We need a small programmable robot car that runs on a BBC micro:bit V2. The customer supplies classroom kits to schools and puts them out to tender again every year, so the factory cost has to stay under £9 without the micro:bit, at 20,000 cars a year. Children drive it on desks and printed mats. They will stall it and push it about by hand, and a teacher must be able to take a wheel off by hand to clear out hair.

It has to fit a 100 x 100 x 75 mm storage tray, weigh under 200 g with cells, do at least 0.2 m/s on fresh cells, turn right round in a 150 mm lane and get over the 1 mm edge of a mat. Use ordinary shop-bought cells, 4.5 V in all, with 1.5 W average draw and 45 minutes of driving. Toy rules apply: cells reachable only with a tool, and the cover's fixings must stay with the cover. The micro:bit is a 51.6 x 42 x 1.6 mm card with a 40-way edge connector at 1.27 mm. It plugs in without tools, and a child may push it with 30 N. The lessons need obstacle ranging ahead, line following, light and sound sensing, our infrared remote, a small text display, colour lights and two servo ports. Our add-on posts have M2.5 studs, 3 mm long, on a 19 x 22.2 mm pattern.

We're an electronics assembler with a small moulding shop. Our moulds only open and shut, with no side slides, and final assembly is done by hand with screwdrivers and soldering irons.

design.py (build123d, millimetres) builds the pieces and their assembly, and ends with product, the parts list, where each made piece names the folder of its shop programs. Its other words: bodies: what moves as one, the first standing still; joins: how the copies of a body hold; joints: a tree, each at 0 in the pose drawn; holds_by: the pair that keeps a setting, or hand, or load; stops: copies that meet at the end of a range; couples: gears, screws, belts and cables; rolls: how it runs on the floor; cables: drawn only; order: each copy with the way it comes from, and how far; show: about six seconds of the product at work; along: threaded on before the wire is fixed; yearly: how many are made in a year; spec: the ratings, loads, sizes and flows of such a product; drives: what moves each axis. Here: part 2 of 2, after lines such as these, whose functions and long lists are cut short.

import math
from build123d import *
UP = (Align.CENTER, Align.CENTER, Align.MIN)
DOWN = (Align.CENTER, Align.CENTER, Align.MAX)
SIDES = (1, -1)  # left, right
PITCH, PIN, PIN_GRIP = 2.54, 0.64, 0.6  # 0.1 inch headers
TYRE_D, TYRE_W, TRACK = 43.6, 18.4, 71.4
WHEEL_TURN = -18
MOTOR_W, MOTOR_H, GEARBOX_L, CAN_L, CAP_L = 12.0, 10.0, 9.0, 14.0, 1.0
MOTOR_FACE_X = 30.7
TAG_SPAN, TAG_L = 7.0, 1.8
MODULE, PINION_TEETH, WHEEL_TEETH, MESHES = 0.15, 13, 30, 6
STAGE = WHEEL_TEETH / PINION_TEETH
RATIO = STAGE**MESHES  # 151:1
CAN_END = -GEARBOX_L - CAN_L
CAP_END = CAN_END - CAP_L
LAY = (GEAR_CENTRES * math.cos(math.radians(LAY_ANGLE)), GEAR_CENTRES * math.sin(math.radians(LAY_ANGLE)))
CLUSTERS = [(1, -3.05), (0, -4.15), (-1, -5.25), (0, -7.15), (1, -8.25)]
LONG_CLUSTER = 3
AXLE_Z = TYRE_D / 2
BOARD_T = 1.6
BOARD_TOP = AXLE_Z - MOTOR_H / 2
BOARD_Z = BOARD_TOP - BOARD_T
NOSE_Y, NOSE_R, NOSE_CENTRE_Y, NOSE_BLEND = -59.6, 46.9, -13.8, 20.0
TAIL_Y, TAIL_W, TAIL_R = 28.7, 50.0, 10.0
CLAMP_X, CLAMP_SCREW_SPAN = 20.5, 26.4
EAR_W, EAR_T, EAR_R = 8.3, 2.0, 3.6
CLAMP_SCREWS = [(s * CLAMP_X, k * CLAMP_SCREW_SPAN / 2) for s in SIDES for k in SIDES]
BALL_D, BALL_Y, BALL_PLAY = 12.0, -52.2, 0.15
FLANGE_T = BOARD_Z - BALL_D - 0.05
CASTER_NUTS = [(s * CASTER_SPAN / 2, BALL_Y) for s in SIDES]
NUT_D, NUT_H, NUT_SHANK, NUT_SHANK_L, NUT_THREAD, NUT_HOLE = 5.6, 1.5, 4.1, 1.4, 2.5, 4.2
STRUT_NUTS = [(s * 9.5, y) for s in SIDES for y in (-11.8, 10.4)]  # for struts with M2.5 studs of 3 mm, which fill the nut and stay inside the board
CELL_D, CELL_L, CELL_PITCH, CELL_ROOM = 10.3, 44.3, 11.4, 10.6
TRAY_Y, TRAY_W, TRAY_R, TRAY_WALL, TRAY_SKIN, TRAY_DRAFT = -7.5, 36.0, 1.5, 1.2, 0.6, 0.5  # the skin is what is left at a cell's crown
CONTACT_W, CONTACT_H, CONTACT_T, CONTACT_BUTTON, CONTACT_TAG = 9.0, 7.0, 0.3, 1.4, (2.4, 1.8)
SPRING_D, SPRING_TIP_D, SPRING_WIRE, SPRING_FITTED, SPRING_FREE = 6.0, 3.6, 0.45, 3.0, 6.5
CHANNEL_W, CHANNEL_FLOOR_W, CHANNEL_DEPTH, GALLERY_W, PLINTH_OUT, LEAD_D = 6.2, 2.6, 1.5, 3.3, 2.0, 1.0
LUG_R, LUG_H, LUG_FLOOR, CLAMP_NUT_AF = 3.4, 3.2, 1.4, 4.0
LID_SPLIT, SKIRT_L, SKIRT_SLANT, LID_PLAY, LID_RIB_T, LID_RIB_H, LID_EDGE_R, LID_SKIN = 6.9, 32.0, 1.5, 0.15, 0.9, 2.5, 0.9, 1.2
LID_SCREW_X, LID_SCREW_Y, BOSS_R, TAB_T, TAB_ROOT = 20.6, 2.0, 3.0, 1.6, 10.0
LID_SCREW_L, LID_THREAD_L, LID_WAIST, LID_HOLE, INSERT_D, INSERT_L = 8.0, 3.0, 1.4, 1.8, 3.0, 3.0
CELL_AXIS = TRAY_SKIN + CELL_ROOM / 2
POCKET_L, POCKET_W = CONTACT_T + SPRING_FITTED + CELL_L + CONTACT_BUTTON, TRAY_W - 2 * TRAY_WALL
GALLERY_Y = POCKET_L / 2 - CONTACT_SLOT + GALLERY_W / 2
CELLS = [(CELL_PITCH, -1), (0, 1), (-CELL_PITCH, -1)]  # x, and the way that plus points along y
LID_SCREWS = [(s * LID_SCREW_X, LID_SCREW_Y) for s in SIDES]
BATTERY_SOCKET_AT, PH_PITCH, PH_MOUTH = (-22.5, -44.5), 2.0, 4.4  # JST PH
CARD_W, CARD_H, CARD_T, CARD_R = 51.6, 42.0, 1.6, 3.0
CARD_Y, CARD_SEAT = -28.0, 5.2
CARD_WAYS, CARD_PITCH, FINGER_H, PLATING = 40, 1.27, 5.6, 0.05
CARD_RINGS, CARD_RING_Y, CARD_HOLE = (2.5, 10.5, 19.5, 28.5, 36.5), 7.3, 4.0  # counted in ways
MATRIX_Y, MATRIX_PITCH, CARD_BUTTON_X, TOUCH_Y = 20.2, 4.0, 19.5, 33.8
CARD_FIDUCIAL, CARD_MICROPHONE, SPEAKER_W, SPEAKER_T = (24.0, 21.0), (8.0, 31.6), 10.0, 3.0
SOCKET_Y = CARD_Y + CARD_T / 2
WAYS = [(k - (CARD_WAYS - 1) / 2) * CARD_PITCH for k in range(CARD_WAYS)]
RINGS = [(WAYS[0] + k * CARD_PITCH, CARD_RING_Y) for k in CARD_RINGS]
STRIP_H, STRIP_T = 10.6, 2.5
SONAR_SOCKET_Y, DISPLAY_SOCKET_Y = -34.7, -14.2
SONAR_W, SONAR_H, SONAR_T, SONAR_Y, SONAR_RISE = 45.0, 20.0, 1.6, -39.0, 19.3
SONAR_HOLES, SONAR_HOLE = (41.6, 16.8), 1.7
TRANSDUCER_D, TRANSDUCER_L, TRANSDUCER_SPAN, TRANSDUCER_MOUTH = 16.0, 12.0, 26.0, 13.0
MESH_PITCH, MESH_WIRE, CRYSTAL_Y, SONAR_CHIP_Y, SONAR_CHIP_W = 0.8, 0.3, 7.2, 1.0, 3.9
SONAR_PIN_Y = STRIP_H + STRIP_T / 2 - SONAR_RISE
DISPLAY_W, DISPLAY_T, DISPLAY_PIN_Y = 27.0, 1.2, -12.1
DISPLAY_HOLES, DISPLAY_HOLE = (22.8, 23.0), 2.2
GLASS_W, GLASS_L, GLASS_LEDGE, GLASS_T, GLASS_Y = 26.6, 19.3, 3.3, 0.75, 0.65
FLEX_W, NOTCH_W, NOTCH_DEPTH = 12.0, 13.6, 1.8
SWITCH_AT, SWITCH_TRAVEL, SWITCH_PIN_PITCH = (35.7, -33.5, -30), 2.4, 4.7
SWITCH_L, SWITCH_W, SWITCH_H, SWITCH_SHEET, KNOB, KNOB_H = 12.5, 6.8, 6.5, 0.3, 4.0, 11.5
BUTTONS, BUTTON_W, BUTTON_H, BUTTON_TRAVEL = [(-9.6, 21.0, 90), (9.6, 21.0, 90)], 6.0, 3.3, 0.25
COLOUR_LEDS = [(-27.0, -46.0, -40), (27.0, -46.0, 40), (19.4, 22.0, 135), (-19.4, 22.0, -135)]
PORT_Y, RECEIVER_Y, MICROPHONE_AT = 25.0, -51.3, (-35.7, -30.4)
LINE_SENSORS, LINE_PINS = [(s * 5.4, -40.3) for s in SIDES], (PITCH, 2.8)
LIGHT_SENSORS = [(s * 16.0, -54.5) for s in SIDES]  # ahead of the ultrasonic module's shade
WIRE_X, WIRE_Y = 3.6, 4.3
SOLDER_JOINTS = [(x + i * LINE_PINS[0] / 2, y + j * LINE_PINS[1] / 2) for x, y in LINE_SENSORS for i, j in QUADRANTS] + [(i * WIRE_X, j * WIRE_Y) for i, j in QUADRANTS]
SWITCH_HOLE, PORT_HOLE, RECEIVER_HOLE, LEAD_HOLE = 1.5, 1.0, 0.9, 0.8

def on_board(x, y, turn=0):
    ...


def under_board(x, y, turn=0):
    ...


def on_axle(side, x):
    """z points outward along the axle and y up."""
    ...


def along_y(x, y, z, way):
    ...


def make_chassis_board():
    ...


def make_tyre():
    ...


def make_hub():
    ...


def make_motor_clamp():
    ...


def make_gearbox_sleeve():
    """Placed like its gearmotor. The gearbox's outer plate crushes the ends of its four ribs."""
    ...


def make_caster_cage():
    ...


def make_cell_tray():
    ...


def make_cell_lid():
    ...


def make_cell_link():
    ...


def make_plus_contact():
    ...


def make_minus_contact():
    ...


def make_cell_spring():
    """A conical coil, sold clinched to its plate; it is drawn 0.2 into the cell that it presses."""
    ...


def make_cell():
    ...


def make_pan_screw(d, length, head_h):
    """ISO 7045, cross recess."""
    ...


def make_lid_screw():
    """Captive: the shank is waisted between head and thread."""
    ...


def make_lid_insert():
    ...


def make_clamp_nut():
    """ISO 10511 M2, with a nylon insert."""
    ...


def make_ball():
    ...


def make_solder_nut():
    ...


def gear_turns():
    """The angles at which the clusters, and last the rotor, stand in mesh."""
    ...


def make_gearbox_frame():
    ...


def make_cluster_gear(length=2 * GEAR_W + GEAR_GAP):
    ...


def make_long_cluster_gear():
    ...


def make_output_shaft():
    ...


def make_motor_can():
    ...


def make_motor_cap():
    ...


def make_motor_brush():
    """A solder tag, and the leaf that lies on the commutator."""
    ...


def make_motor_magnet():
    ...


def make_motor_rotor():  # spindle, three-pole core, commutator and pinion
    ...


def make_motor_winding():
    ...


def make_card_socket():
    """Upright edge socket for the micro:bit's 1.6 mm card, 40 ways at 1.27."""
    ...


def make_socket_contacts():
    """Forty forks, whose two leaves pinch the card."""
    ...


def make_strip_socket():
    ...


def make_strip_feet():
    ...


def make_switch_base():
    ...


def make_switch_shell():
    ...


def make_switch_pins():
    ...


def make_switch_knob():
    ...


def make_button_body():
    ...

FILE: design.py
def make_button_frame(reach=4.6):
    """The steel cover and the four legs."""
    with BuildPart() as frame:
        with BuildSketch(Plane.XY.offset(BUTTON_H)):
            RectangleRounded(BUTTON_W, BUTTON_W, 0.4)
            Circle(1.8, mode=Mode.SUBTRACT)
            with GridLocations(4.3, 4.3, 2, 2):
                Circle(0.55, mode=Mode.SUBTRACT)
        extrude(amount=0.2)
        with BuildSketch(*[Plane.XZ.offset(s * 2.25) for s in SIDES]):
            Polygon((BUTTON_W / 2, 0), (reach, 0), (reach, 0.3), (BUTTON_W / 2 + 0.3, 0.3), (BUTTON_W / 2 + 0.3, 1.4), (BUTTON_W / 2, 1.4), align=None)
            mirror(about=Plane.YZ)
        extrude(amount=0.45, both=True)
    return frame.part


def make_button_plunger():
    with BuildPart() as plunger:
        with Locations((0, 0, BUTTON_H - 0.65)):
            Cylinder(2.1, 0.65, align=UP)
            Cylinder(1.75, 2.1, align=UP)
        fillet(plunger.edges().group_by(Axis.Z)[-1], 0.2)
    return plunger.part


def make_colour_led():
    with BuildPart() as led:
        with BuildSketch():
            Rectangle(5.0, 5.0)
        extrude(amount=1.6, taper=3)
        with Locations((0, 0, 1.6)):
            Cone(1.8, 2.0, 0.25, align=DOWN, mode=Mode.SUBTRACT)
        with BuildSketch(Plane.XY.offset(1.6)):  # the step at the ground pin's corner
            Polygon((2.5, -2.5), (2.5, -1.4), (1.4, -2.5), align=None)
        extrude(amount=-0.25, mode=Mode.SUBTRACT)
        with GridLocations(5.2, 3.3, 2, 2):
            Box(0.6, 0.9, 0.9, align=UP)
    return led.part


def make_light_sensor():
    """A phototransistor that looks up."""
    with BuildPart() as sensor:
        Box(3.2, 1.6, 0.5, align=UP)
        Box(2.0, 1.6, 1.1, align=UP)
    return sensor.part


def make_port_strip():
    with BuildPart() as strip:
        with BuildSketch():
            with GridLocations(PITCH, 0, 3, 1):
                RectangleRounded(PITCH + 0.1, 2 * PITCH, 0.5)
            with GridLocations(PITCH, PITCH, 3, 2):
                Rectangle(PIN_GRIP, PIN_GRIP, mode=Mode.SUBTRACT)
        extrude(amount=STRIP_T)
    return strip.part


def make_port_pin():
    with BuildPart() as pin:
        with Locations((0, 0, -3.0)):
            Box(PIN, PIN, 11.5, align=UP)
        chamfer(pin.edges().group_by(Axis.Z)[-1], 0.15)
    return pin.part


def make_receiver():
    """It looks toward -y."""
    front, back, foot, top, lens_z = -2.6, 1.3, 1.0, 8.2, 5.2
    with BuildPart() as receiver:
        with BuildSketch(Plane.YZ):
            Polygon((front, foot), (back, foot), (back, top - 0.4), (-0.6, top), (front, top - 0.8), align=None)
        extrude(amount=2.9, both=True)
        fillet(receiver.edges().filter_by(Axis.Z), 0.3)
        with Locations(Location((0, front + 0.3, lens_z), (90, 0, 0))):
            Sphere(2.1, arc_size1=0, align=UP)
        with Locations((0, 0, foot)), GridLocations(PITCH, 0, 3, 1):
            Box(0.5, 0.4, foot + BOARD_T + 0.9, align=DOWN)
    return receiver.part


def make_microphone():
    with BuildPart() as microphone:
        Cylinder(4.5, 5.0, align=UP)
        fillet(microphone.edges().filter_by(GeomType.CIRCLE), 0.4)
        with Locations((0, 0, 5.0)):
            Cylinder(4.0, 0.2, align=DOWN, mode=Mode.SUBTRACT)
        with GridLocations(PITCH, 0, 2, 1):
            Cylinder(0.3, BOARD_T + 1, align=DOWN)
    return microphone.part


def make_microphone_cloth():
    with BuildPart() as cloth:
        with Locations((0, 0, 4.8)):
            Cylinder(4.0, 0.3, align=UP)
    return cloth.part


def make_line_sensor():
    with BuildPart() as sensor:
        Box(4.9, 6.4, 6.5, align=UP)
        with Locations((0, 0, 6.5)), GridLocations(0, LINE_PINS[1], 1, 2):
            Cylinder(1.25, 1.0, align=DOWN, mode=Mode.SUBTRACT)
            with Locations((0, 0, -1.2)):
                Sphere(1.1)
        with GridLocations(*LINE_PINS, 2, 2):
            Box(0.5, 0.5, BOARD_T + 0.7, align=DOWN)
    return sensor.part


def make_solder_joint():
    """The fillet round a lead that stands out of the board."""
    with BuildPart() as joint:
        Cone(0.75, 0.4, 0.7, align=UP)
        Box(0.5, 0.5, 0.7, align=UP, mode=Mode.SUBTRACT)
    return joint.part


def ph_socket(depth=6.0, height=5.5):
    """JST PH, two ways: the mouth lies on y = 0 and faces -y."""
    with BuildPart() as socket:
        Box(7.9, depth, height, align=(Align.CENTER, Align.MIN, Align.MIN))
        with Locations((0, 0, 0.7)):
            Box(5.8, depth - 1.2, 3.6, align=(Align.CENTER, Align.MIN, Align.MIN), mode=Mode.SUBTRACT)
            Box(1.2, depth - 1.2, height - 1.2, align=(Align.CENTER, Align.MIN, Align.MIN), mode=Mode.SUBTRACT)
        with Locations((0, 0, height - 2.2)), GridLocations(7.4, 0, 2, 1):
            Box(1.0, 2.0, 0.7, align=(Align.CENTER, Align.MIN, Align.MIN), mode=Mode.SUBTRACT)
        with Locations((0, depth - 1.2, 2.5)), GridLocations(PH_PITCH, 0, 2, 1):
            Box(0.5, 3.4, 0.5, align=(Align.CENTER, Align.MAX, Align.CENTER))
    return socket.part


def make_battery_plug():
    with BuildPart() as plug:
        with Locations((0, 4.8, 0.68)):
            Box(5.84, 6.8, 3.64, align=(Align.CENTER, Align.MAX, Align.MIN))
            Box(1.1, 6.8, 4.25, align=(Align.CENTER, Align.MAX, Align.MIN))  # key
        with Locations((0, -2.0, 0.68)):
            Box(6.8, 1.0, 3.64, align=(Align.CENTER, Align.MIN, Align.MIN))
        with Locations((0, 4.8, 2.5)), GridLocations(PH_PITCH, 0, 2, 1):
            Box(0.5, 3.6, 0.5, align=(Align.CENTER, Align.MAX, Align.CENTER), mode=Mode.SUBTRACT)
    return plug.part


# ---------------------------------------------------------------- micro:bit: its front on z = 0, its lower edge on y = 0
def make_card_board():
    with BuildPart() as card:
        with BuildSketch() as outline:
            Rectangle(CARD_W, CARD_H, align=(Align.CENTER, Align.MIN))
            fillet(outline.vertices().group_by(Axis.Y)[-1], CARD_R)
            chamfer(outline.vertices().group_by(Axis.Y)[0], 0.5)
            with Locations(*RINGS):
                Circle(CARD_HOLE / 2 + 0.1, mode=Mode.SUBTRACT)
            with Locations(*[(x, 0) for x, _ in RINGS]):
                Circle(1.0, mode=Mode.SUBTRACT)
            with Locations(CARD_MICROPHONE):  # microphone port
                Circle(0.5, mode=Mode.SUBTRACT)
        extrude(amount=-CARD_T)
    return card.part


def make_card_contacts():
    with BuildPart() as gold:
        with BuildSketch():
            with Locations(*[(x, 1.1) for x in WAYS if all(abs(x - ring) > 2 * CARD_PITCH for ring, _ in RINGS)]):
                Rectangle(0.9, FINGER_H - 1.1, align=(Align.CENTER, Align.MIN))
            with Locations(*[(x, 1.1) for x, _ in RINGS]):
                Rectangle(4 * CARD_PITCH - 0.4, FINGER_H - 1.1, align=(Align.CENTER, Align.MIN))
            with Locations(*RINGS):
                Circle(CARD_HOLE / 2 + 0.4)
            with Locations(CARD_FIDUCIAL):
                Circle(0.5)
            with Locations((0, TOUCH_Y)):  # touch electrode
                SlotOverall(9.2, 5.2)
                SlotOverall(7.2, 3.2, mode=Mode.SUBTRACT)
                with GridLocations(3.8, 0, 2, 1):
                    Circle(0.6)
        extrude(amount=PLATING)
        with Locations(*RINGS):
            Cylinder(CARD_HOLE / 2 + 0.1, CARD_T, align=DOWN)
            Cylinder(CARD_HOLE / 2, 4 * CARD_T, mode=Mode.SUBTRACT)
    return gold.part


def make_card_leds():
    with BuildPart() as leds:
        with Locations((0, MATRIX_Y)), GridLocations(MATRIX_PITCH, MATRIX_PITCH, 5, 5):
            Box(0.9, 2.0, 0.25, align=UP)
            Box(0.8, 1.2, 0.7, align=UP)
        with Locations((0, CARD_H - 1.5, -CARD_T)), GridLocations(13.0, 0, 2, 1):  # power and USB lamps, on the back
            Box(0.8, 1.6, 0.6, align=DOWN)
    return leds.part


def make_card_chips():
    """Reset button, processor, interface chip, motion sensor and speaker, on the back."""
    with BuildPart() as chips:
        for x, y, turn, w, t in ((-10.4, CARD_H - 3.6, 0, 6.2, 3.3), (15.0, 26.0, 45, 7.0, 0.9), (-15.0, 22.0, 45, 5.0, 0.9), (19.0, 14.0, 0, 2.0, 0.9)):
            with Locations(Location((x, y, -CARD_T), (0, 0, turn))):
                Box(w, w, t, align=DOWN)
        with Locations((-10.4, CARD_H - 3.6, -CARD_T)):
            Cylinder(1.7, 4.2, align=DOWN)
        with BuildSketch(Plane.XY.offset(-CARD_T)) as speaker:
            with Locations((0, MATRIX_Y + 1)):
                Rectangle(SPEAKER_W, SPEAKER_W, rotation=45)
            chamfer(speaker.vertices(), 1.5)
        extrude(amount=-SPEAKER_T)
        with Locations(Location((0, speaker.sketch.bounding_box().max.Y, -CARD_T - SPEAKER_T / 2), (90, 0, 0))):  # sound port
            Cylinder(0.6, 3.0, mode=Mode.SUBTRACT)
    return chips.part


def make_card_cans():
    """The metal cans of the microphone and the two crystals, on the back."""
    with BuildPart() as cans:
        for at, w, h, t in ((CARD_MICROPHONE, 3.8, 3.0, 1.1), ((20.0, 19.4), 2.5, 2.0, 0.7), ((-16.5, 15.2), 2.5, 2.0, 0.7)):
            with BuildSketch(Plane.XY.offset(-CARD_T)):
                with Locations(at):
                    RectangleRounded(w, h, 0.3, rotation=45)
            extrude(amount=-t)
    return cans.part


def make_card_usb():
    """Micro-B socket; its four legs come through to the card's front."""
    with BuildPart() as usb:
        with BuildSketch(Plane.XZ.offset(-CARD_H - 1)) as mouth:
            with Locations((0, -CARD_T)):
                Polygon((-2.8, 0), (2.8, 0), (3.9, -1.2), (3.9, -2.8), (-3.9, -2.8), (-3.9, -1.2), align=None)
            fillet(mouth.vertices(), 0.5)
            offset(amount=-0.3, mode=Mode.SUBTRACT)
        extrude(amount=5.5)
        with Locations((0, CARD_H - 4.5, -CARD_T)):
            Box(5.4, 0.8, 2.6, align=(Align.CENTER, Align.MIN, Align.MAX))
            with Locations((0, 0, -1.5)):
                Box(4.8, 4.5, 0.6, align=(Align.CENTER, Align.MIN, Align.MAX))
        with Locations(*[(s * x, CARD_H - y) for s in SIDES for x, y in ((3.6, 1.7), (2.4, 4.3))]):
            Cylinder(0.5, PLATING, align=UP)
    return usb.part


# ---------------------------------------------------------------- ultrasonic module: the middle of its board's front
def make_sonar_board():
    with BuildPart() as board:
        with BuildSketch():
            RectangleRounded(SONAR_W, SONAR_H, 0.4)
            with GridLocations(*SONAR_HOLES, 2, 2):
                Circle(SONAR_HOLE / 2, mode=Mode.SUBTRACT)
        extrude(amount=-SONAR_T)
    return board.part


def make_transducer_can():
    with BuildPart() as can:
        Cylinder(TRANSDUCER_D / 2, TRANSDUCER_L, align=UP)
        fillet(can.edges().filter_by(GeomType.CIRCLE), 0.4)
        with Locations((0, 0, 1.0)):
            Cylinder(TRANSDUCER_D / 2 - 0.5, TRANSDUCER_L - 1.4, align=UP, mode=Mode.SUBTRACT)
            Cylinder(TRANSDUCER_MOUTH / 2, TRANSDUCER_L, align=UP, mode=Mode.SUBTRACT)
            Cylinder(1.0, 5.0, align=UP)
        with Locations((0, 0, 6.0)):  # the horn on the piezo disc
            Cone(1.0, 3.5, 1.6, align=UP)
        with Locations((0, 0, 6.4)):
            Cone(0.8, 3.2, 1.2, align=UP, mode=Mode.SUBTRACT)
    return can.part


def make_transducer_mesh():
    r, count = TRANSDUCER_D / 2 - 0.5, int(TRANSDUCER_MOUTH / MESH_PITCH) + 1
    with BuildPart() as mesh:
        with Locations((0, 0, 1.0)):
            Cylinder(r, TRANSDUCER_L - 1.4, align=UP)
            Cylinder(1.0, TRANSDUCER_L - 1.7, align=UP, mode=Mode.SUBTRACT)
        with Locations((0, 0, 4.0)):
            Cylinder(r - 0.5, TRANSDUCER_L - 4.7, align=UP, mode=Mode.SUBTRACT)
        with BuildSketch(Plane.XY.offset(TRANSDUCER_L).rotated((0, 0, 45))):
            with Locations(*[p for p in GridLocations(MESH_PITCH, MESH_PITCH, count, count).local_locations if p.position.length < TRANSDUCER_MOUTH / 2 - 0.2]):
                Rectangle(MESH_PITCH - MESH_WIRE, MESH_PITCH - MESH_WIRE)
        extrude(amount=-1.0, mode=Mode.SUBTRACT)
    return mesh.part


def make_sonar_metal():
    """The crystal, the plated rims of the corner holes, the solder joints and the ranging chip's legs."""
    with BuildPart() as metal:
        for length, width, height in ((11.2, 4.7, 0.6), (10.0, 3.7, 3.6)):
            with BuildSketch():
                with Locations((0, CRYSTAL_Y)):
                    SlotOverall(length, width)
            extrude(amount=height)
        fillet(metal.edges().group_by(Axis.Z)[-1], 0.3)
        with BuildSketch():
            with GridLocations(*SONAR_HOLES, 2, 2):
                Circle(SONAR_HOLE / 2 + 0.35)
                Circle(SONAR_HOLE / 2, mode=Mode.SUBTRACT)
        extrude(amount=PLATING)
        with Locations((0, 0, -SONAR_T)), GridLocations(TRANSDUCER_SPAN, 10.0, 2, 2):
            Cone(0.4, 1.0, 2.0, align=DOWN)
        with Locations((0, CRYSTAL_Y, -SONAR_T)), GridLocations(4.9, 0, 2, 1):
            Cone(0.3, 0.8, 1.8, align=DOWN)
        with Locations((0, SONAR_CHIP_Y, -SONAR_T)), GridLocations(PITCH / 2, SONAR_CHIP_W + 1, 8, 2):
            Box(0.4, 1.0, 0.8, align=DOWN)
    return metal.part


def make_sonar_chips():
    """The ranging chip, three chip parts and the header's strip."""
    with BuildPart() as chips:
        with Locations((0, SONAR_CHIP_Y, -SONAR_T)):
            Box(9.9, SONAR_CHIP_W, 1.5, align=DOWN)
        with Locations(*[(s * 8.0, CRYSTAL_Y, -SONAR_T) for s in SIDES], Location((-7.2, SONAR_CHIP_Y, -SONAR_T), (0, 0, 90))):
            Box(1.6, 0.8, 0.8, align=DOWN)
        with Locations((0, SONAR_PIN_Y, -SONAR_T)):
            Box(4 * PITCH, STRIP_T, 1.9, align=DOWN)
            with GridLocations(PITCH, 0, 4, 1):
                Box(PIN, PIN, 1.9, align=DOWN, mode=Mode.SUBTRACT)
    return chips.part


def make_sonar_pins():
    bend, h = SONAR_Y - SONAR_SOCKET_Y, PIN / 2
    with BuildPart() as pins:
        with BuildSketch(*[Plane.YZ.offset((k - 1.5) * PITCH) for k in range(4)]):
            with Locations((SONAR_PIN_Y, 0)):
                Polygon((h, -SONAR_T), (-h, -SONAR_T), (-h, bend + h), (-7.0, bend + h), (-7.0, bend - h), (0, bend - h), (h, bend), align=None)
        extrude(amount=h, both=True)
    return pins.part


# ---------------------------------------------------------------- display: the middle of its board's underside
def make_display_board():
    with BuildPart() as board:
        with BuildSketch():
            RectangleRounded(DISPLAY_W, DISPLAY_W, 0.4)
            with Locations((0, DISPLAY_W / 2)):
                RectangleRounded(NOTCH_W, 2 * NOTCH_DEPTH, 0.8, mode=Mode.SUBTRACT)
            with GridLocations(*DISPLAY_HOLES, 2, 2):
                Circle(DISPLAY_HOLE / 2, mode=Mode.SUBTRACT)
            with Locations((0, DISPLAY_PIN_Y)), GridLocations(PITCH, 0, 4, 1):
                Circle(PORT_HOLE / 2, mode=Mode.SUBTRACT)
        extrude(amount=DISPLAY_T)
    return board.part


def make_display_glass():
    with BuildPart() as glass:
        with Locations((0, GLASS_Y - GLASS_L / 2, DISPLAY_T)):
            Box(GLASS_W, GLASS_L, GLASS_T, align=(Align.CENTER, Align.MIN, Align.MIN))
            Box(GLASS_W, GLASS_L - GLASS_LEDGE, 2 * GLASS_T, align=(Align.CENTER, Align.MIN, Align.MIN))
    return glass.part


def make_display_flex():
    edge, turn, top, t = GLASS_Y + GLASS_L / 2, DISPLAY_W / 2 - NOTCH_DEPTH, DISPLAY_T + GLASS_T, 0.15
    with BuildPart() as flex:
        with BuildSketch(Plane.YZ):
            with BuildLine():
                Polyline((turn, top), (edge - 1.2, top), (edge - 1.2, top + t), (turn, top + t))
                ThreePointArc((turn, top + t), (turn + top / 2 + t, top / 2), (turn, -t))
                Polyline((turn, -t), (turn - 7, -t), (turn - 7, 0), (turn, 0))
                ThreePointArc((turn, 0), (turn + top / 2, top / 2), (turn, top))
            make_face()
        extrude(amount=FLEX_W / 2, both=True)
    return flex.part


def make_display_trim():
    """The tape over the driver chip and round the flex's bend, and the header's strip."""
    edge, turn, top, t = GLASS_Y + GLASS_L / 2, DISPLAY_W / 2 - NOTCH_DEPTH, DISPLAY_T + GLASS_T, 0.15
    with BuildPart() as trim:
        with Locations((0, edge - GLASS_LEDGE, top)):
            Box(FLEX_W + 2.5, GLASS_LEDGE - 1.2, 0.3, align=(Align.CENTER, Align.MIN, Align.MIN))
            with Locations((0, 0, t)):
                Box(FLEX_W - 1.4, turn - edge + GLASS_LEDGE, t, align=(Align.CENTER, Align.MIN, Align.MIN))
        with BuildSketch(Plane.YZ):
            with Locations((turn, top / 2)):
                Circle(top / 2 + 2 * t)
                Circle(top / 2 + t, mode=Mode.SUBTRACT)
                Rectangle(top, 2 * top, align=(Align.MIN, Align.CENTER), mode=Mode.INTERSECT)
        extrude(amount=(FLEX_W - 1.4) / 2, both=True)
        with Locations((0, DISPLAY_PIN_Y)):
            Box(4 * PITCH, STRIP_T, STRIP_T, align=DOWN)
            with GridLocations(PITCH, 0, 4, 1):
                Box(PIN, PIN, STRIP_T, align=DOWN, mode=Mode.SUBTRACT)
    return trim.part


def make_display_pins():
    """The four pins with their solder, and the plated rims of the corner holes."""
    with BuildPart() as pins:
        with Locations((0, DISPLAY_PIN_Y, DISPLAY_T)), GridLocations(PITCH, 0, 4, 1):
            Box(PIN, PIN, DISPLAY_T + STRIP_T + 6, align=DOWN)
            Cone(0.9, 0.35, 1.3, align=UP)
        with BuildSketch(Plane.XY.offset(DISPLAY_T)):
            with GridLocations(*DISPLAY_HOLES, 2, 2):
                Circle(DISPLAY_HOLE / 2 + 0.6)
                Circle(DISPLAY_HOLE / 2, mode=Mode.SUBTRACT)
        extrude(amount=PLATING)
    return pins.part


# ---------------------------------------------------------------- assembly
if __name__ == "__main__":
    motors = [on_axle(s, MOTOR_FACE_X) for s in SIDES]
    wheels = [on_axle(s, TRACK / 2) for s in SIDES]
    turns = gear_turns()
    gears = [Pos(pin * LAY[0], pin * LAY[1], z) * Rot(0, 0, turn) for (pin, z), turn in zip(CLUSTERS, turns)]
    switch = on_board(*SWITCH_AT)
    strips = [on_board(0, y) for y in (SONAR_SOCKET_Y, DISPLAY_SOCKET_Y)]
    battery_socket = under_board(*BATTERY_SOCKET_AT, 180) * Pos(0, -PH_MOUTH)
    card = along_y(0, CARD_Y, BOARD_TOP + CARD_SEAT, -1)
    card_buttons = [card * Pos(s * CARD_BUTTON_X, MATRIX_Y) * Rot(0, 0, 90) for s in SIDES]
    sonar = along_y(0, SONAR_Y, BOARD_TOP + SONAR_RISE, -1)
    transducers = [sonar * Pos(s * TRANSDUCER_SPAN / 2, 0) for s in SIDES]
    display = Pos(0, DISPLAY_SOCKET_Y - DISPLAY_PIN_Y, BOARD_TOP + STRIP_H + STRIP_T)
    box = under_board(0, TRAY_Y)
    box_end = lambda x, way: box * along_y(x, way * POCKET_L / 2, CELL_AXIS, -way)

    hub, tyre, clamp, sleeve = make_hub(), make_tyre(), make_motor_clamp(), make_gearbox_sleeve()
    frame, cluster, long_cluster, shaft = make_gearbox_frame(), make_cluster_gear(), make_long_cluster_gear(), make_output_shaft()
    can, cap, brush, magnet, rotor, winding = make_motor_can(), make_motor_cap(), make_motor_brush(), make_motor_magnet(), make_motor_rotor(), make_motor_winding()
    clamp_screw, clamp_nut, caster_screw, solder_nut = make_pan_screw(2, 8, 1.6), make_clamp_nut(), make_pan_screw(2.5, 6, 2.1), make_solder_nut()
    link, spring, cell, lid_screw, insert, joint = make_cell_link(), make_cell_spring(), make_cell(), make_lid_screw(), make_lid_insert(), make_solder_joint()
    strip, feet, port_pin, led, line_sensor = make_strip_socket(), make_strip_feet(), make_port_pin(), make_colour_led(), make_line_sensor()
    light_sensor = make_light_sensor()
    button, button_frame, card_button_frame, plunger = make_button_body(), make_button_frame(), make_button_frame(reach=3.9), make_button_plunger()
    transducer, mesh, socket = make_transducer_can(), make_transducer_mesh(), ph_socket()

    assembly = Compound(children=[
        Pos(0, 0, BOARD_Z) * make_chassis_board(),  # Chassis board-1
        *[w * Rot(0, 0, WHEEL_TURN) * hub for w in wheels],  # Hub
        *[w * tyre for w in wheels],  # Tyre
        *[on_board(s * CLAMP_X, 0, 90 - 90 * s) * clamp for s in SIDES],  # Motor clamp
        *[m * sleeve for m in motors],  # Gearbox sleeve
        *[on_board(x, y, 30) * Pos(0, 0, EAR_T) * clamp_screw for x, y in CLAMP_SCREWS],  # Clamp screw
        *[under_board(x, y, 90) * Pos(0, 0, LUG_FLOOR) * clamp_nut for x, y in CLAMP_SCREWS],  # Clamp nut
        *[m * frame for m in motors],  # Gearbox frame
        *[m * Rot(0, 0, WHEEL_TURN) * shaft for m in motors],  # Output shaft
        *[m * gears[0] * cluster for m in motors],  # Fifth gear
        *[m * gears[1] * cluster for m in motors],  # Fourth gear
        *[m * gears[2] * cluster for m in motors],  # Third gear
        *[m * gears[LONG_CLUSTER] * long_cluster for m in motors],  # Second gear
        *[m * gears[4] * cluster for m in motors],  # First gear
        *[m * can for m in motors],  # Motor can
        *[m * cap for m in motors],  # Motor cap
        *[m * Rot(0, 0, turn) * brush for m in motors for turn in (0, 180)],  # Motor brush
        *[m * Rot(0, 0, turn) * magnet for m in motors for turn in (0, 180)],  # Motor magnet
        *[m * Rot(0, 0, turns[-1]) * rotor for m in motors],  # Motor rotor
        *[m * Rot(0, 0, turns[-1] + turn) * winding for m in motors for turn in (0, 120, 240)],  # Motor winding
        Pos(0, BALL_Y, BOARD_Z) * make_caster_cage(),  # Caster cage-1
        Pos(0, BALL_Y, BALL_D / 2) * make_ball(),  # Caster ball-1
        *[under_board(x, y) * Pos(0, 0, FLANGE_T) * caster_screw for x, y in CASTER_NUTS],  # Caster screw
        *[on_board(x, y) * solder_nut for x, y in CASTER_NUTS + STRUT_NUTS],  # Solder nut
        box * make_cell_tray(),  # Cell tray-1
        *[box_end(-way * CELL_PITCH / 2, way) * link for way in SIDES],  # Cell link
        box_end(-CELL_PITCH, -1) * make_plus_contact(),  # Plus contact-1
        box_end(CELL_PITCH, 1) * Rot(0, 0, 180) * make_minus_contact(),  # Minus contact-1
        *[box_end(x, -plus) * Pos(0, 0, CONTACT_T) * spring for x, plus in CELLS],  # Cell spring
        *[box_end(x, -plus) * Pos(0, 0, CONTACT_T + SPRING_FITTED) * cell for x, plus in CELLS],  # Cell
        box * make_cell_lid(),  # Cell lid-1
        *[box * Pos(x, y) * Rot(180, 0, 0) * insert for x, y in LID_SCREWS],  # Lid insert
        *[box * Pos(x, y, LID_SPLIT + TAB_T) * lid_screw for x, y in LID_SCREWS],  # Lid screw
        battery_socket * socket,  # Battery socket-1
        battery_socket * make_battery_plug(),  # Battery plug-1
        on_board(0, SOCKET_Y) * make_card_socket(),  # Card socket-1
        on_board(0, SOCKET_Y) * make_socket_contacts(),  # Card socket contacts-1
        *[s * strip for s in strips],  # Module socket
        *[s * feet for s in strips],  # Module socket feet
        switch * make_switch_base(),  # Switch base-1
        switch * make_switch_shell(),  # Switch shell-1
        switch * make_switch_pins(),  # Switch pins-1
        switch * Pos(0, SWITCH_TRAVEL / 2) * make_switch_knob(),  # Switch knob-1
        *[on_board(*b) * button for b in BUTTONS],  # Button body
        *[on_board(*b) * button_frame for b in BUTTONS],  # Button frame
        *[on_board(*b) * plunger for b in BUTTONS],  # Button plunger
        *[on_board(*p) * led for p in COLOUR_LEDS],  # Colour LED
        *[on_board(*p) * light_sensor for p in LIGHT_SENSORS],  # Light sensor
        on_board(0, PORT_Y) * make_port_strip(),  # Port header-1
        *[on_board(i * PITCH, PORT_Y + j * PITCH / 2) * port_pin for i in (-1, 0, 1) for j in SIDES],  # Port pin
        on_board(0, RECEIVER_Y) * make_receiver(),  # Infrared receiver-1
        on_board(*MICROPHONE_AT) * make_microphone(),  # Microphone-1
        on_board(*MICROPHONE_AT) * make_microphone_cloth(),  # Microphone cloth-1
        *[under_board(x, y) * line_sensor for x, y in LINE_SENSORS],  # Line sensor
        *[on_board(x, y) * joint for x, y in SOLDER_JOINTS],  # Solder joint
        card * make_card_board(),  # Card board-1
        card * make_card_contacts(),  # Card contacts-1
        card * make_card_leds(),  # Card LED matrix-1
        card * make_card_chips(),  # Card chips-1
        card * make_card_cans(),  # Card cans-1
        card * make_card_usb(),  # Card USB socket-1
        card * Pos(-18.6, CARD_H - 0.3, -CARD_T) * Rot(180, 0, 0) * socket,  # Card battery socket-1
        *[b * button for b in card_buttons],  # Card button body
        *[b * card_button_frame for b in card_buttons],  # Card button frame
        *[b * plunger for b in card_buttons],  # Card button plunger
        sonar * make_sonar_board(),  # Sonar board-1
        *[t * transducer for t in transducers],  # Transducer can
        *[t * mesh for t in transducers],  # Transducer mesh
        sonar * make_sonar_metal(),  # Sonar crystal-1
        sonar * make_sonar_chips(),  # Sonar chips-1
        sonar * make_sonar_pins(),  # Sonar pins-1
        display * make_display_board(),  # Display board-1
        display * make_display_glass(),  # Display glass-1
        display * make_display_flex(),  # Display flex-1
        display * make_display_trim(),  # Display trim-1
        display * make_display_pins(),  # Display pins-1
    ])

# ---------------------------------------------------------------- product
GEARMOTOR = "N20 gearmotor 6 V 0.7 A stalled, 150 rpm, with open 150:1 spur gearbox"
CARD = "BBC micro:bit V2 controller card 3.3 V"
SONAR = "HC-SR04 ultrasonic ranging module 3 to 5.5 V 15 mA"
DISPLAY = "0.96 inch 128 x 64 OLED display module 3.3 V 20 mA"
SWITCH = "SS-12D10 slide switch 3 A"
BUTTON = "6 x 6 tactile switch 50 mA"
EDGE_SOCKET = "micro:bit edge socket, 40 ways, upright"
STRIP = "4-way 2.54 mm pin socket, surface mount"
HEADER = "2 x 3 pin header 2.54 mm"
MICROPHONE = "9 mm electret microphone capsule"
CONTACTS = f"set of drop-in AAA battery contacts 1.5 A, nickel-plated steel, with clinched conical springs, {SPRING_FREE} free, 1.4 N/mm"
BLACK, WHITE, IVORY = "#161617 plastic", "#f2f0f6 plastic", "#e9dfc4 plastic"
SUPPLY_VOLTS, ROTOR_RPM, ROTOR_STALL, EFFICIENCY = 4.5, 17000, 0.0013, 0.66  # the motor on three cells; N m
WHEEL_RPM, STALL_TORQUE = round(ROTOR_RPM / RATIO), round(ROTOR_STALL * RATIO * EFFICIENCY, 2)
MOTOR_OHMS, SENSE_OHMS, SENSE_VOLTS = 8.6, 0.68, 0.2  # the driver chops each motor's current at 0.29 A
PEAK_TORQUE = round(STALL_TORQUE * SENSE_VOLTS / SENSE_OHMS * MOTOR_OHMS / SUPPLY_VOLTS, 3)
NAMES = ("left", "right")
GEARS = ("Fifth gear", "Fourth gear", "Third gear", "Second gear", "First gear")


def bought(name, material, finish, grams, **more):
    return {"bought": name, "material": material, "finish": finish, "grams": grams, **more}


def copies(name, count, first=1):
    return [f"{name}-{k}" for k in range(first, first + count)]


def gear_train(n):
    """Motor n's moving copies, from the output shaft back to the rotor."""
    return [f"{name}-{n}" for name in ("Output shaft", *GEARS, "Motor rotor")]


def gearmotor(n):
    return [f"Gearbox frame-{n}", f"Motor can-{n}", f"Motor cap-{n}", *copies("Motor brush", 2, 2 * n - 1), *copies("Motor magnet", 2, 2 * n - 1),
            *gear_train(n), *copies("Motor winding", 3, 3 * n - 2)]


def drive_line(n):
    """The bodies, hinges and gear couples of wheel n."""
    side, train = SIDES[n - 1], gear_train(n)
    names = [f"{NAMES[n - 1]} {part}" for part in ("wheel", *[f"gear {k}" for k in range(len(CLUSTERS), 0, -1)], "rotor")]
    members = [[train[0], f"Hub-{n}", f"Tyre-{n}"], *[[c] for c in train[1:-1]], [train[-1], *copies("Motor winding", 3, 3 * n - 2)]]
    places = [(0, 0), *CLUSTERS, (0, CAN_END + CAN_L / 2)]
    joints = [{"name": name, "type": "hinge", "on": "chassis", "moves": name, "axis": [1, 0, 0],
               "at": [side * (MOTOR_FACE_X + z), side * pin * LAY[0], AXLE_Z + pin * LAY[1]]} for name, (pin, z) in zip(names, places)]
    couples = [{"follows": names[k + 1], "drive": names[k], "ratio": -STAGE, "between": [train[k + 1], train[k]], "unit": True} for k in range(MESHES)]
    return dict(zip(names, members)), joints, couples


def lead(d, finish, *points):
    return {"d": d, "finish": finish, "through": [["chassis", list(at), list(way)] for at, way in points]}


def put(names, way, travel=20):
    return {"put": names, "from": list(way), "travel": travel}


ABOVE, BELOW = (0, 0, 1), (0, 0, -1)
LINES = [drive_line(1), drive_line(2)]
SWITCH_WAY = [math.sin(math.radians(SWITCH_AT[2])), -math.cos(math.radians(SWITCH_AT[2])), 0]
TAG_X = MOTOR_FACE_X + CAP_END - TAG_L + 0.7
TAG_Y = {way: TRAY_Y + way * POCKET_L / 2 for way in SIDES}
LANE_Y = {way: TRAY_Y + way * GALLERY_Y for way in SIDES}
LEAD_Z, LEAD_SIDE, LEAD_BEND = BOARD_Z - CHANNEL_DEPTH / 2, 0.55 * LEAD_D, 3 * LEAD_D
PLUG_X, PLUG_Y, PLUG_Z = BATTERY_SOCKET_AT[0], BATTERY_SOCKET_AT[1] + PH_MOUTH + 2, BOARD_Z - 2.5
CARD_PARTS = ["Card board-1", "Card contacts-1", "Card LED matrix-1", "Card chips-1", "Card cans-1", "Card USB socket-1", "Card battery socket-1",
              *copies("Card button body", 2), *copies("Card button frame", 2), *copies("Card button plunger", 2)]
SONAR_PARTS = ["Sonar board-1", *copies("Transducer can", 2), *copies("Transducer mesh", 2), "Sonar crystal-1", "Sonar chips-1", "Sonar pins-1"]
DISPLAY_PARTS = ["Display board-1", "Display glass-1", "Display flex-1", "Display trim-1", "Display pins-1"]
SOLDERED = [*copies("Solder nut", 6), "Card socket contacts-1", *copies("Module socket", 2), *copies("Module socket feet", 2), "Switch pins-1", *copies("Button frame", 2), *copies("Colour LED", 4),
            *copies("Light sensor", 2), *copies("Port pin", 6), "Infrared receiver-1", "Microphone-1", *copies("Line sensor", 2), *copies("Solder joint", len(SOLDER_JOINTS)), "Battery socket-1"]

product = {
    "name": "Micro:bit programmable robot car",
    "yearly": 20000,
    "pieces": {
        "Chassis board": {"folder": "chassis_board", "material": "FR4", "finish": "#1b1c1f plastic"},
        "Hub": {"folder": "hub", "material": "ABS", "finish": WHITE},
        "Tyre": {"folder": "tyre", "material": "rubber NR", "finish": "black rubber"},
        "Motor clamp": {"folder": "motor_clamp", "material": "ABS", "finish": "#1258c4 plastic"},
        "Gearbox sleeve": {"folder": "gearbox_sleeve", "material": "ABS", "finish": "#1258c4 plastic"},
        "Caster cage": {"folder": "caster_cage", "material": "acetal (POM)", "finish": "#e4e4e8 plastic"},
        "Cell tray": {"folder": "cell_tray", "material": "PA6", "finish": BLACK},
        "Cell lid": {"folder": "cell_lid", "material": "PA6", "finish": BLACK},
        "Cell link": bought(CONTACTS, "steel DC01", "nickel", 0.33),
        "Plus contact": bought(CONTACTS, "steel DC01", "nickel", 0.16),
        "Minus contact": bought(CONTACTS, "steel DC01", "nickel", 0.16),
        "Cell spring": bought(CONTACTS, "spring steel", "nickel", 0.08, flexible=True),
        "Lid screw": bought("M2 x 8 captive pan head screw, cross recess", "stainless steel 304", "nickel", 0.25,
                            threads=[{"male": True, "d": 2, "pitch": 0.4, "from": [0, 0, LID_THREAD_L - LID_SCREW_L], "to": [0, 0, -LID_SCREW_L]}]),
        "Lid insert": {"bought": "INSERT M2x3", "finish": "brass"},
        "Cell": {"bought": "CELL AAA", "finish": "nickel", "grams": 11.5},
        "Clamp screw": {"bought": "ISO7045 M2x8", "finish": "nickel"},
        "Clamp nut": {"bought": "ISO10511 M2", "finish": "nickel"},
        "Caster screw": {"bought": "ISO7045 M2.5x6", "finish": "nickel"},  # with a nylon locking patch
        "Caster ball": {"bought": "BALL 12", "finish": "chrome"},
        "Solder nut": bought("M2.5 surface-mount solder nut, 1.5 high", "mild steel S235", "tin", 0.3,
                             threads=[{"male": False, "d": NUT_THREAD, "pitch": 0.45, "from": [0, 0, -NUT_SHANK_L], "to": [0, 0, NUT_H]}]),
        "Gearbox frame": bought(GEARMOTOR, "brass C260", "brass", 2.6),

        "Output shaft": bought(GEARMOTOR, "steel C45", "steel", 0.7),
        **{name: bought(GEARMOTOR, "steel C45", "blackened steel", 0.13) for name in GEARS},
        "Motor can": bought(GEARMOTOR, "steel DC01", "zinc steel", 2.5),
        "Motor cap": bought(GEARMOTOR, "PA6", BLACK, 0.25),
        "Motor brush": bought(GEARMOTOR, "phosphor bronze", "tin", 0.02),
        "Motor magnet": bought(GEARMOTOR, "ferrite", "dark grey paint", 0.45),
        "Motor rotor": bought(GEARMOTOR, "electrical steel M400-50A", "steel", 1.3),
        "Motor winding": bought(GEARMOTOR, "copper", "copper", 0.2),
        "Battery socket": bought("JST S2B-PH-SM4 battery socket 2 A", "PA6", IVORY, 0.3),
        "Battery plug": bought("JST PHR-2 battery plug 2 A", "PA6", WHITE, 0.2),
        "Card socket": bought(EDGE_SOCKET, "PBT-GF30", BLACK, 4.2),
        "Card socket contacts": bought(EDGE_SOCKET, "phosphor bronze", "tin", 0.7, flexible=True),
        "Module socket": bought(STRIP, "PBT-GF30", BLACK, 0.4),
        "Module socket feet": bought(STRIP, "phosphor bronze", "tin", 0.01),
        "Switch base": bought(SWITCH, "PA6", "#2a2a2c plastic", 0.5),
        "Switch shell": bought(SWITCH, "steel DC01", "nickel", 0.4),
        "Switch pins": bought(SWITCH, "brass C260", "tin", 0.15),
        "Switch knob": bought(SWITCH, "acetal (POM)", "#2a2a2c plastic", 0.25),
        "Button body": bought(BUTTON, "PA6", BLACK, 0.15),
        "Button frame": bought(BUTTON, "stainless steel 304", "nickel", 0.06),
        "Button plunger": bought(BUTTON, "PA6", "#2a2a2c plastic", 0.03),
        "Colour LED": bought("WS2812B colour LED 5 V 50 mA", "PA6", "#f4f2ec plastic", 0.1),
        "Light sensor": bought("1206 ambient light phototransistor, surface mount", "epoxy", "#e6e0cc plastic", 0.01),
        "Port header": bought(HEADER, "PBT-GF30", BLACK, 0.15),
        "Port pin": bought(HEADER, "brass C260", "gold", 0.04),
        "Infrared receiver": bought("38 kHz infrared remote receiver 3.3 V", "epoxy", BLACK, 0.35),
        "Microphone": bought(MICROPHONE, "aluminium 1050-H14", "aluminium", 0.7),
        "Microphone cloth": bought(MICROPHONE, "felt", "#202020 felt", 0.01),
        "Line sensor": bought("ITR20001 reflective infrared line sensor 20 mA", "PC", BLACK, 0.3),
        "Solder joint": bought("lead-free solder", "tin", "tin", 0.004),
        "Card board": bought(CARD, "FR4", "#1d1e21 paint", 6.6),
        "Card contacts": bought(CARD, "copper", "gold", 0.2),
        "Card LED matrix": bought(CARD, "epoxy", "#e6e0cc plastic", 0.05),
        "Card chips": bought(CARD, "epoxy", "#2a2a2c plastic", 1.1),
        "Card cans": bought(CARD, "brass C260", "gold", 0.05),
        "Card USB socket": bought(CARD, "stainless steel 304", "nickel", 0.3),
        "Card battery socket": bought(CARD, "PA6", IVORY, 0.3),
        "Card button body": bought(CARD, "PA6", BLACK, 0.15),
        "Card button frame": bought(CARD, "stainless steel 304", "nickel", 0.06),
        "Card button plunger": bought(CARD, "PA6", BLACK, 0.03),
        "Sonar board": bought(SONAR, "FR4", "#14507e paint", 2.9),
        "Transducer can": bought(SONAR, "aluminium 1050-H14", "aluminium", 1.4),
        "Transducer mesh": bought(SONAR, "PA6", "#101010 plastic", 0.8),
        "Sonar crystal": bought(SONAR, "steel DC01", "nickel", 0.6),
        "Sonar chips": bought(SONAR, "epoxy", BLACK, 0.3),
        "Sonar pins": bought(SONAR, "brass C260", "tin", 0.15),
        "Display board": bought(DISPLAY, "FR4", "#0f5f8c paint", 1.6),
        "Display glass": bought(DISPLAY, "glass", "#0c101c paint", 1.7),
        "Display flex": bought(DISPLAY, "polyimide", "#b8801c plastic", 0.04),
        "Display trim": bought(DISPLAY, "PBT-GF30", BLACK, 0.1),
        "Display pins": bought(DISPLAY, "brass C260", "tin", 0.15),
    },
    "bodies": {"chassis": ["Chassis board-1"], **LINES[0][0], **LINES[1][0], "ball": ["Caster ball-1"], "switch knob": ["Switch knob-1"],
               "button A": ["Button plunger-1"], "button B": ["Button plunger-2"]},
    "joins": [
        *[[c, "Chassis board-1", "solder"] for c in SOLDERED],  # of a plastic body, only the legs and tabs are soldered
        *[[f"Hub-{n}", f"Output shaft-{n}", "press"] for n in (1, 2)],
        *[[f"Gearbox sleeve-{n}", f"Gearbox frame-{n}", "press"] for n in (1, 2)],
        *[[f"Tyre-{n}", f"Hub-{n}", "press"] for n in (1, 2)],  # stretched over the ridge
        *[[c, "Cell tray-1", "press"] for c in (*copies("Cell link", 2), "Plus contact-1", "Minus contact-1", *copies("Lid insert", 2))],
        ["Caster ball-1", "Caster cage-1", "snap"],
        ["Battery plug-1", "Battery socket-1", "press"],  # a friction lock that comes apart by hand
        *[[c, "Port header-1", "press"] for c in copies("Port pin", 6)],
        *[[c, "Card board-1", "solder"] for c in ("Card LED matrix-1", "Card chips-1", "Card cans-1", "Card USB socket-1", "Card battery socket-1", *copies("Card button frame", 2))],
        ["Sonar pins-1", "Sonar board-1", "solder"],
        ["Card socket contacts-1", "Card board-1", "clamp"],
        # Both modules pull out by hand: spring contacts in the sockets grip their pins
        ["Sonar pins-1", "Module socket-1", "press"],
        ["Display pins-1", "Module socket-2", "press"],
    ],
    "joints": [
        *LINES[0][1], *LINES[1][1],
        {"name": "caster", "type": "ball", "on": "chassis", "moves": "ball", "at": [0, BALL_Y, BALL_D / 2], "axis": [1, 0, 0]},
        # A detent inside the switch keeps its knob at either end, and a dome inside each button pushes the plunger back up
        {"name": "power switch", "type": "slide", "on": "chassis", "moves": "switch knob", "at": [*SWITCH_AT[:2], BOARD_TOP + SWITCH_H], "axis": SWITCH_WAY,
         "range": [0, SWITCH_TRAVEL], "holds_by": ["Switch knob-1", "Switch base-1"]},
        *[{"name": f"button {name}", "type": "slide", "on": "chassis", "moves": f"button {name}", "at": [x, y, BOARD_TOP + BUTTON_H], "axis": [0, 0, -1],
           "range": [0, BUTTON_TRAVEL], "holds_by": [f"Button plunger-{n}", f"Button body-{n}"]} for n, name, (x, y, _) in zip((1, 2), "AB", BUTTONS)],
    ],
    "stops": [
        *[{"joint": "power switch", "at": at, "between": ["Switch knob-1", "Switch shell-1"]} for at in (0, SWITCH_TRAVEL)],
        *[{"joint": f"button {name}", "at": at, "between": [f"Button plunger-{n}", f"{other}-{n}"]}
          for n, name in zip((1, 2), "AB") for at, other in ((0, "Button frame"), (BUTTON_TRAVEL, "Button body"))],
    ],
    "couples": [*LINES[0][2], *LINES[1][2]],
    "drives": [{"joint": f"{name} wheel", "by": [f"Motor can-{n}", f"Motor rotor-{n}"], "rated": STALL_TORQUE / 4, "peak": PEAK_TORQUE, "speed": 6 * WHEEL_RPM}
               for n, name in zip((1, 2), NAMES)],
    "rolls": {"along": [0, -1, 0], "wheels": [["left wheel", "Tyre-1"], ["right wheel", "Tyre-2"], ["caster.turn", "Caster ball-1"]]},
    # Rails: BAT 4.5 V from three AAA cells, 1 A with both motors stalled, by the red and black leads and the keyed plug to J1. All metal ahead of the plug lies inside the cell box.
    #   The resetting fuse F1 holds 1.5 A and trips at 3; Q2 and Q5 block a reversed supply.
    #   VSW, behind the slide switch that stops everything: motor driver U1 (DRV8833, 0.5 A steady and 2 A peak a bridge), colour LEDs, servo ports, both regulators.
    #     The 5.1 V zener D6 takes what the motors generate when the car is pushed by hand.
    #   +3V3 (U2, 250 mA): the card; D5 keeps its USB supply off the motors.
    #   +3V3A (U3, 600 mA): ultrasonic module, display, receiver, microphone, light and line sensors.
    # Left motor, 0.1 A running, held to 0.29 A (0.74 W) by its sense resistor when stalled: bridge B from P13 and P14, by two bare wires. Right motor: bridge A from P15 and P16, likewise. No encoders or brakes.
    # By board tracks: line sensors P1 and P2, light sensors P0 and P4, microphone P3, buttons P5 and P11, colour LEDs P6, receiver P7,
    #   ports P8 and P10, ultrasonic module P12 and P9, display P19 and P20.
    "cables": [
        *[lead(0.6, "tin", ((s * TAG_X, k * (TAG_SPAN / 2 + 0.15), AXLE_Z), (-0.6 * s, 0.3 * k, -0.75)), ((s * WIRE_X, k * WIRE_Y, BOARD_TOP), BELOW))
          for s in SIDES for k in SIDES],
        lead(LEAD_D, "red plastic", ((CELL_PITCH, TAG_Y[-1], LEAD_Z), (-0.8, -0.6, 0)), ((CELL_PITCH - LEAD_BEND, LANE_Y[-1] - LEAD_SIDE, LEAD_Z), (-1, 0, 0)),
             *[((-x / 2, LANE_Y[-1] - LEAD_SIDE, BOARD_Z - LEAD_D / 2), (-1, 0, 0)) for x in (POCKET_W, TRAY_W)], ((PLUG_X + PH_PITCH / 2, PLUG_Y, PLUG_Z), (0, -1, 0))),
        lead(LEAD_D, "black plastic", ((-CELL_PITCH, TAG_Y[1], LEAD_Z), (0.8, 0.6, 0)), *[((x, LANE_Y[1] + LEAD_SIDE, LEAD_Z), (1, 0, 0)) for x in (LEAD_BEND - CELL_PITCH, CELL_PITCH / 2 - LEAD_BEND)],
             *[((CELL_PITCH / 2, LANE_Y[way] + LEAD_SIDE - way * LEAD_BEND, LEAD_Z), (0, -1, 0)) for way in SIDES], ((CELL_PITCH / 2 - LEAD_BEND, LANE_Y[-1] + LEAD_SIDE, LEAD_Z), (-1, 0, 0)),
             *[((-x / 2, LANE_Y[-1] + LEAD_SIDE, BOARD_Z - LEAD_D / 2), (-1, 0, 0)) for x in (POCKET_W, TRAY_W)], ((PLUG_X - PH_PITCH / 2, PLUG_Y, PLUG_Z), (0, -1, 0))),
    ],
    # The motors' four wires are soldered into the board with its other leads and cropped flush. They are soldered to the motors' tags from above, once the clamps are tight:
    # the left motor's marked tag lies forward, the right one's to the rear.
    # The plug comes with its two leads, which are soldered to the contacts' tags from the tray's back and laid in its channels.
    "order": [
        {"put": ["Chassis board-1"]},
        put(["Battery socket-1"], BELOW),
        put([*copies("Solder nut", 6), *copies("Colour LED", 4), *copies("Light sensor", 2)], ABOVE),
        put(["Card socket-1", "Card socket contacts-1"], ABOVE),
        *[put([f"Module socket-{n}", f"Module socket feet-{n}"], ABOVE) for n in (1, 2)],
        *[put([f"Button body-{n}", f"Button frame-{n}", f"Button plunger-{n}"], ABOVE) for n in (1, 2)],
        put(["Switch base-1", "Switch shell-1", "Switch pins-1", "Switch knob-1"], ABOVE),
        put(["Port header-1", *copies("Port pin", 6)], ABOVE),
        put(["Infrared receiver-1"], ABOVE),
        put(["Microphone-1", "Microphone cloth-1"], ABOVE),
        put(copies("Line sensor", 2), BELOW),
        put(copies("Solder joint", len(SOLDER_JOINTS)), ABOVE),
        {"group": "cell box", "steps": [
            {"put": ["Cell tray-1"]},
            put(copies("Lid insert", 2), ABOVE),
            put(copies("Clamp nut", 4), BELOW),
            *[put(contact, BELOW) for contact in (["Cell link-1", "Cell spring-3"], ["Cell link-2", "Cell spring-2"], ["Minus contact-1", "Cell spring-1"], ["Plus contact-1"])]]},
        put(["@cell box"], BELOW),
        put(gearmotor(1), ABOVE),
        put(gearmotor(2), ABOVE),
        put(copies("Motor clamp", 2), ABOVE),
        put(copies("Clamp screw", 4), ABOVE),
        *[put([f"Gearbox sleeve-{n}"], (s, 0, 0)) for n, s in zip((1, 2), SIDES)],
        put(["Caster cage-1"], BELOW),
        put(copies("Caster screw", 2), BELOW),
        put(["Caster ball-1"], BELOW),
        {"put": ["Battery plug-1"], "path": [[0, 5.5, 0], [0, 0, -15]]},
        *[step for n, name, s in zip((1, 2), NAMES, SIDES) for step in (
            {"group": f"{name} wheel", "steps": [{"put": [f"Hub-{n}"]}, put([f"Tyre-{n}"], (s, 0, 0))]}, put([f"@{name} wheel"], (s, 0, 0)))],
        put(copies("Cell", 3), BELOW),
        put(["Cell lid-1"], BELOW),
        put(copies("Lid screw", 2), BELOW),  # each is driven through its undersize hole in the lid, and on into its insert
        put(DISPLAY_PARTS, ABOVE),
        put(SONAR_PARTS, ABOVE, 30),
        put(CARD_PARTS, ABOVE, 40),
    ],
    "show": [
        {"move": {"power switch": SWITCH_TRAVEL}, "seconds": 0.5},
        {"light": True, "seconds": 0.3},
        {"move": {"button A": BUTTON_TRAVEL}, "seconds": 0.2},
        {"move": {"button A": 0}, "seconds": 0.2},
        {"move": {"roll": 200}, "seconds": 2.3},
        {"move": {"button B": BUTTON_TRAVEL}, "seconds": 0.2},
        {"move": {"button B": 0}, "seconds": 0.2},
        {"move": {"roll": 0}, "seconds": 2.3},
    ],
    # Driving all the time, the cells give 0.25 Ah before the rail falls to the colour LEDs' 3.5 V; card and motors run on for about as long again.
    "spec": {"grams": 167, "size": [TRACK + TYRE_W, TAIL_Y - NOSE_Y, BOARD_TOP + CARD_SEAT + CARD_H + 1], "volts": SUPPLY_VOLTS, "watts": 1.5, "run_hours": 0.75},
}
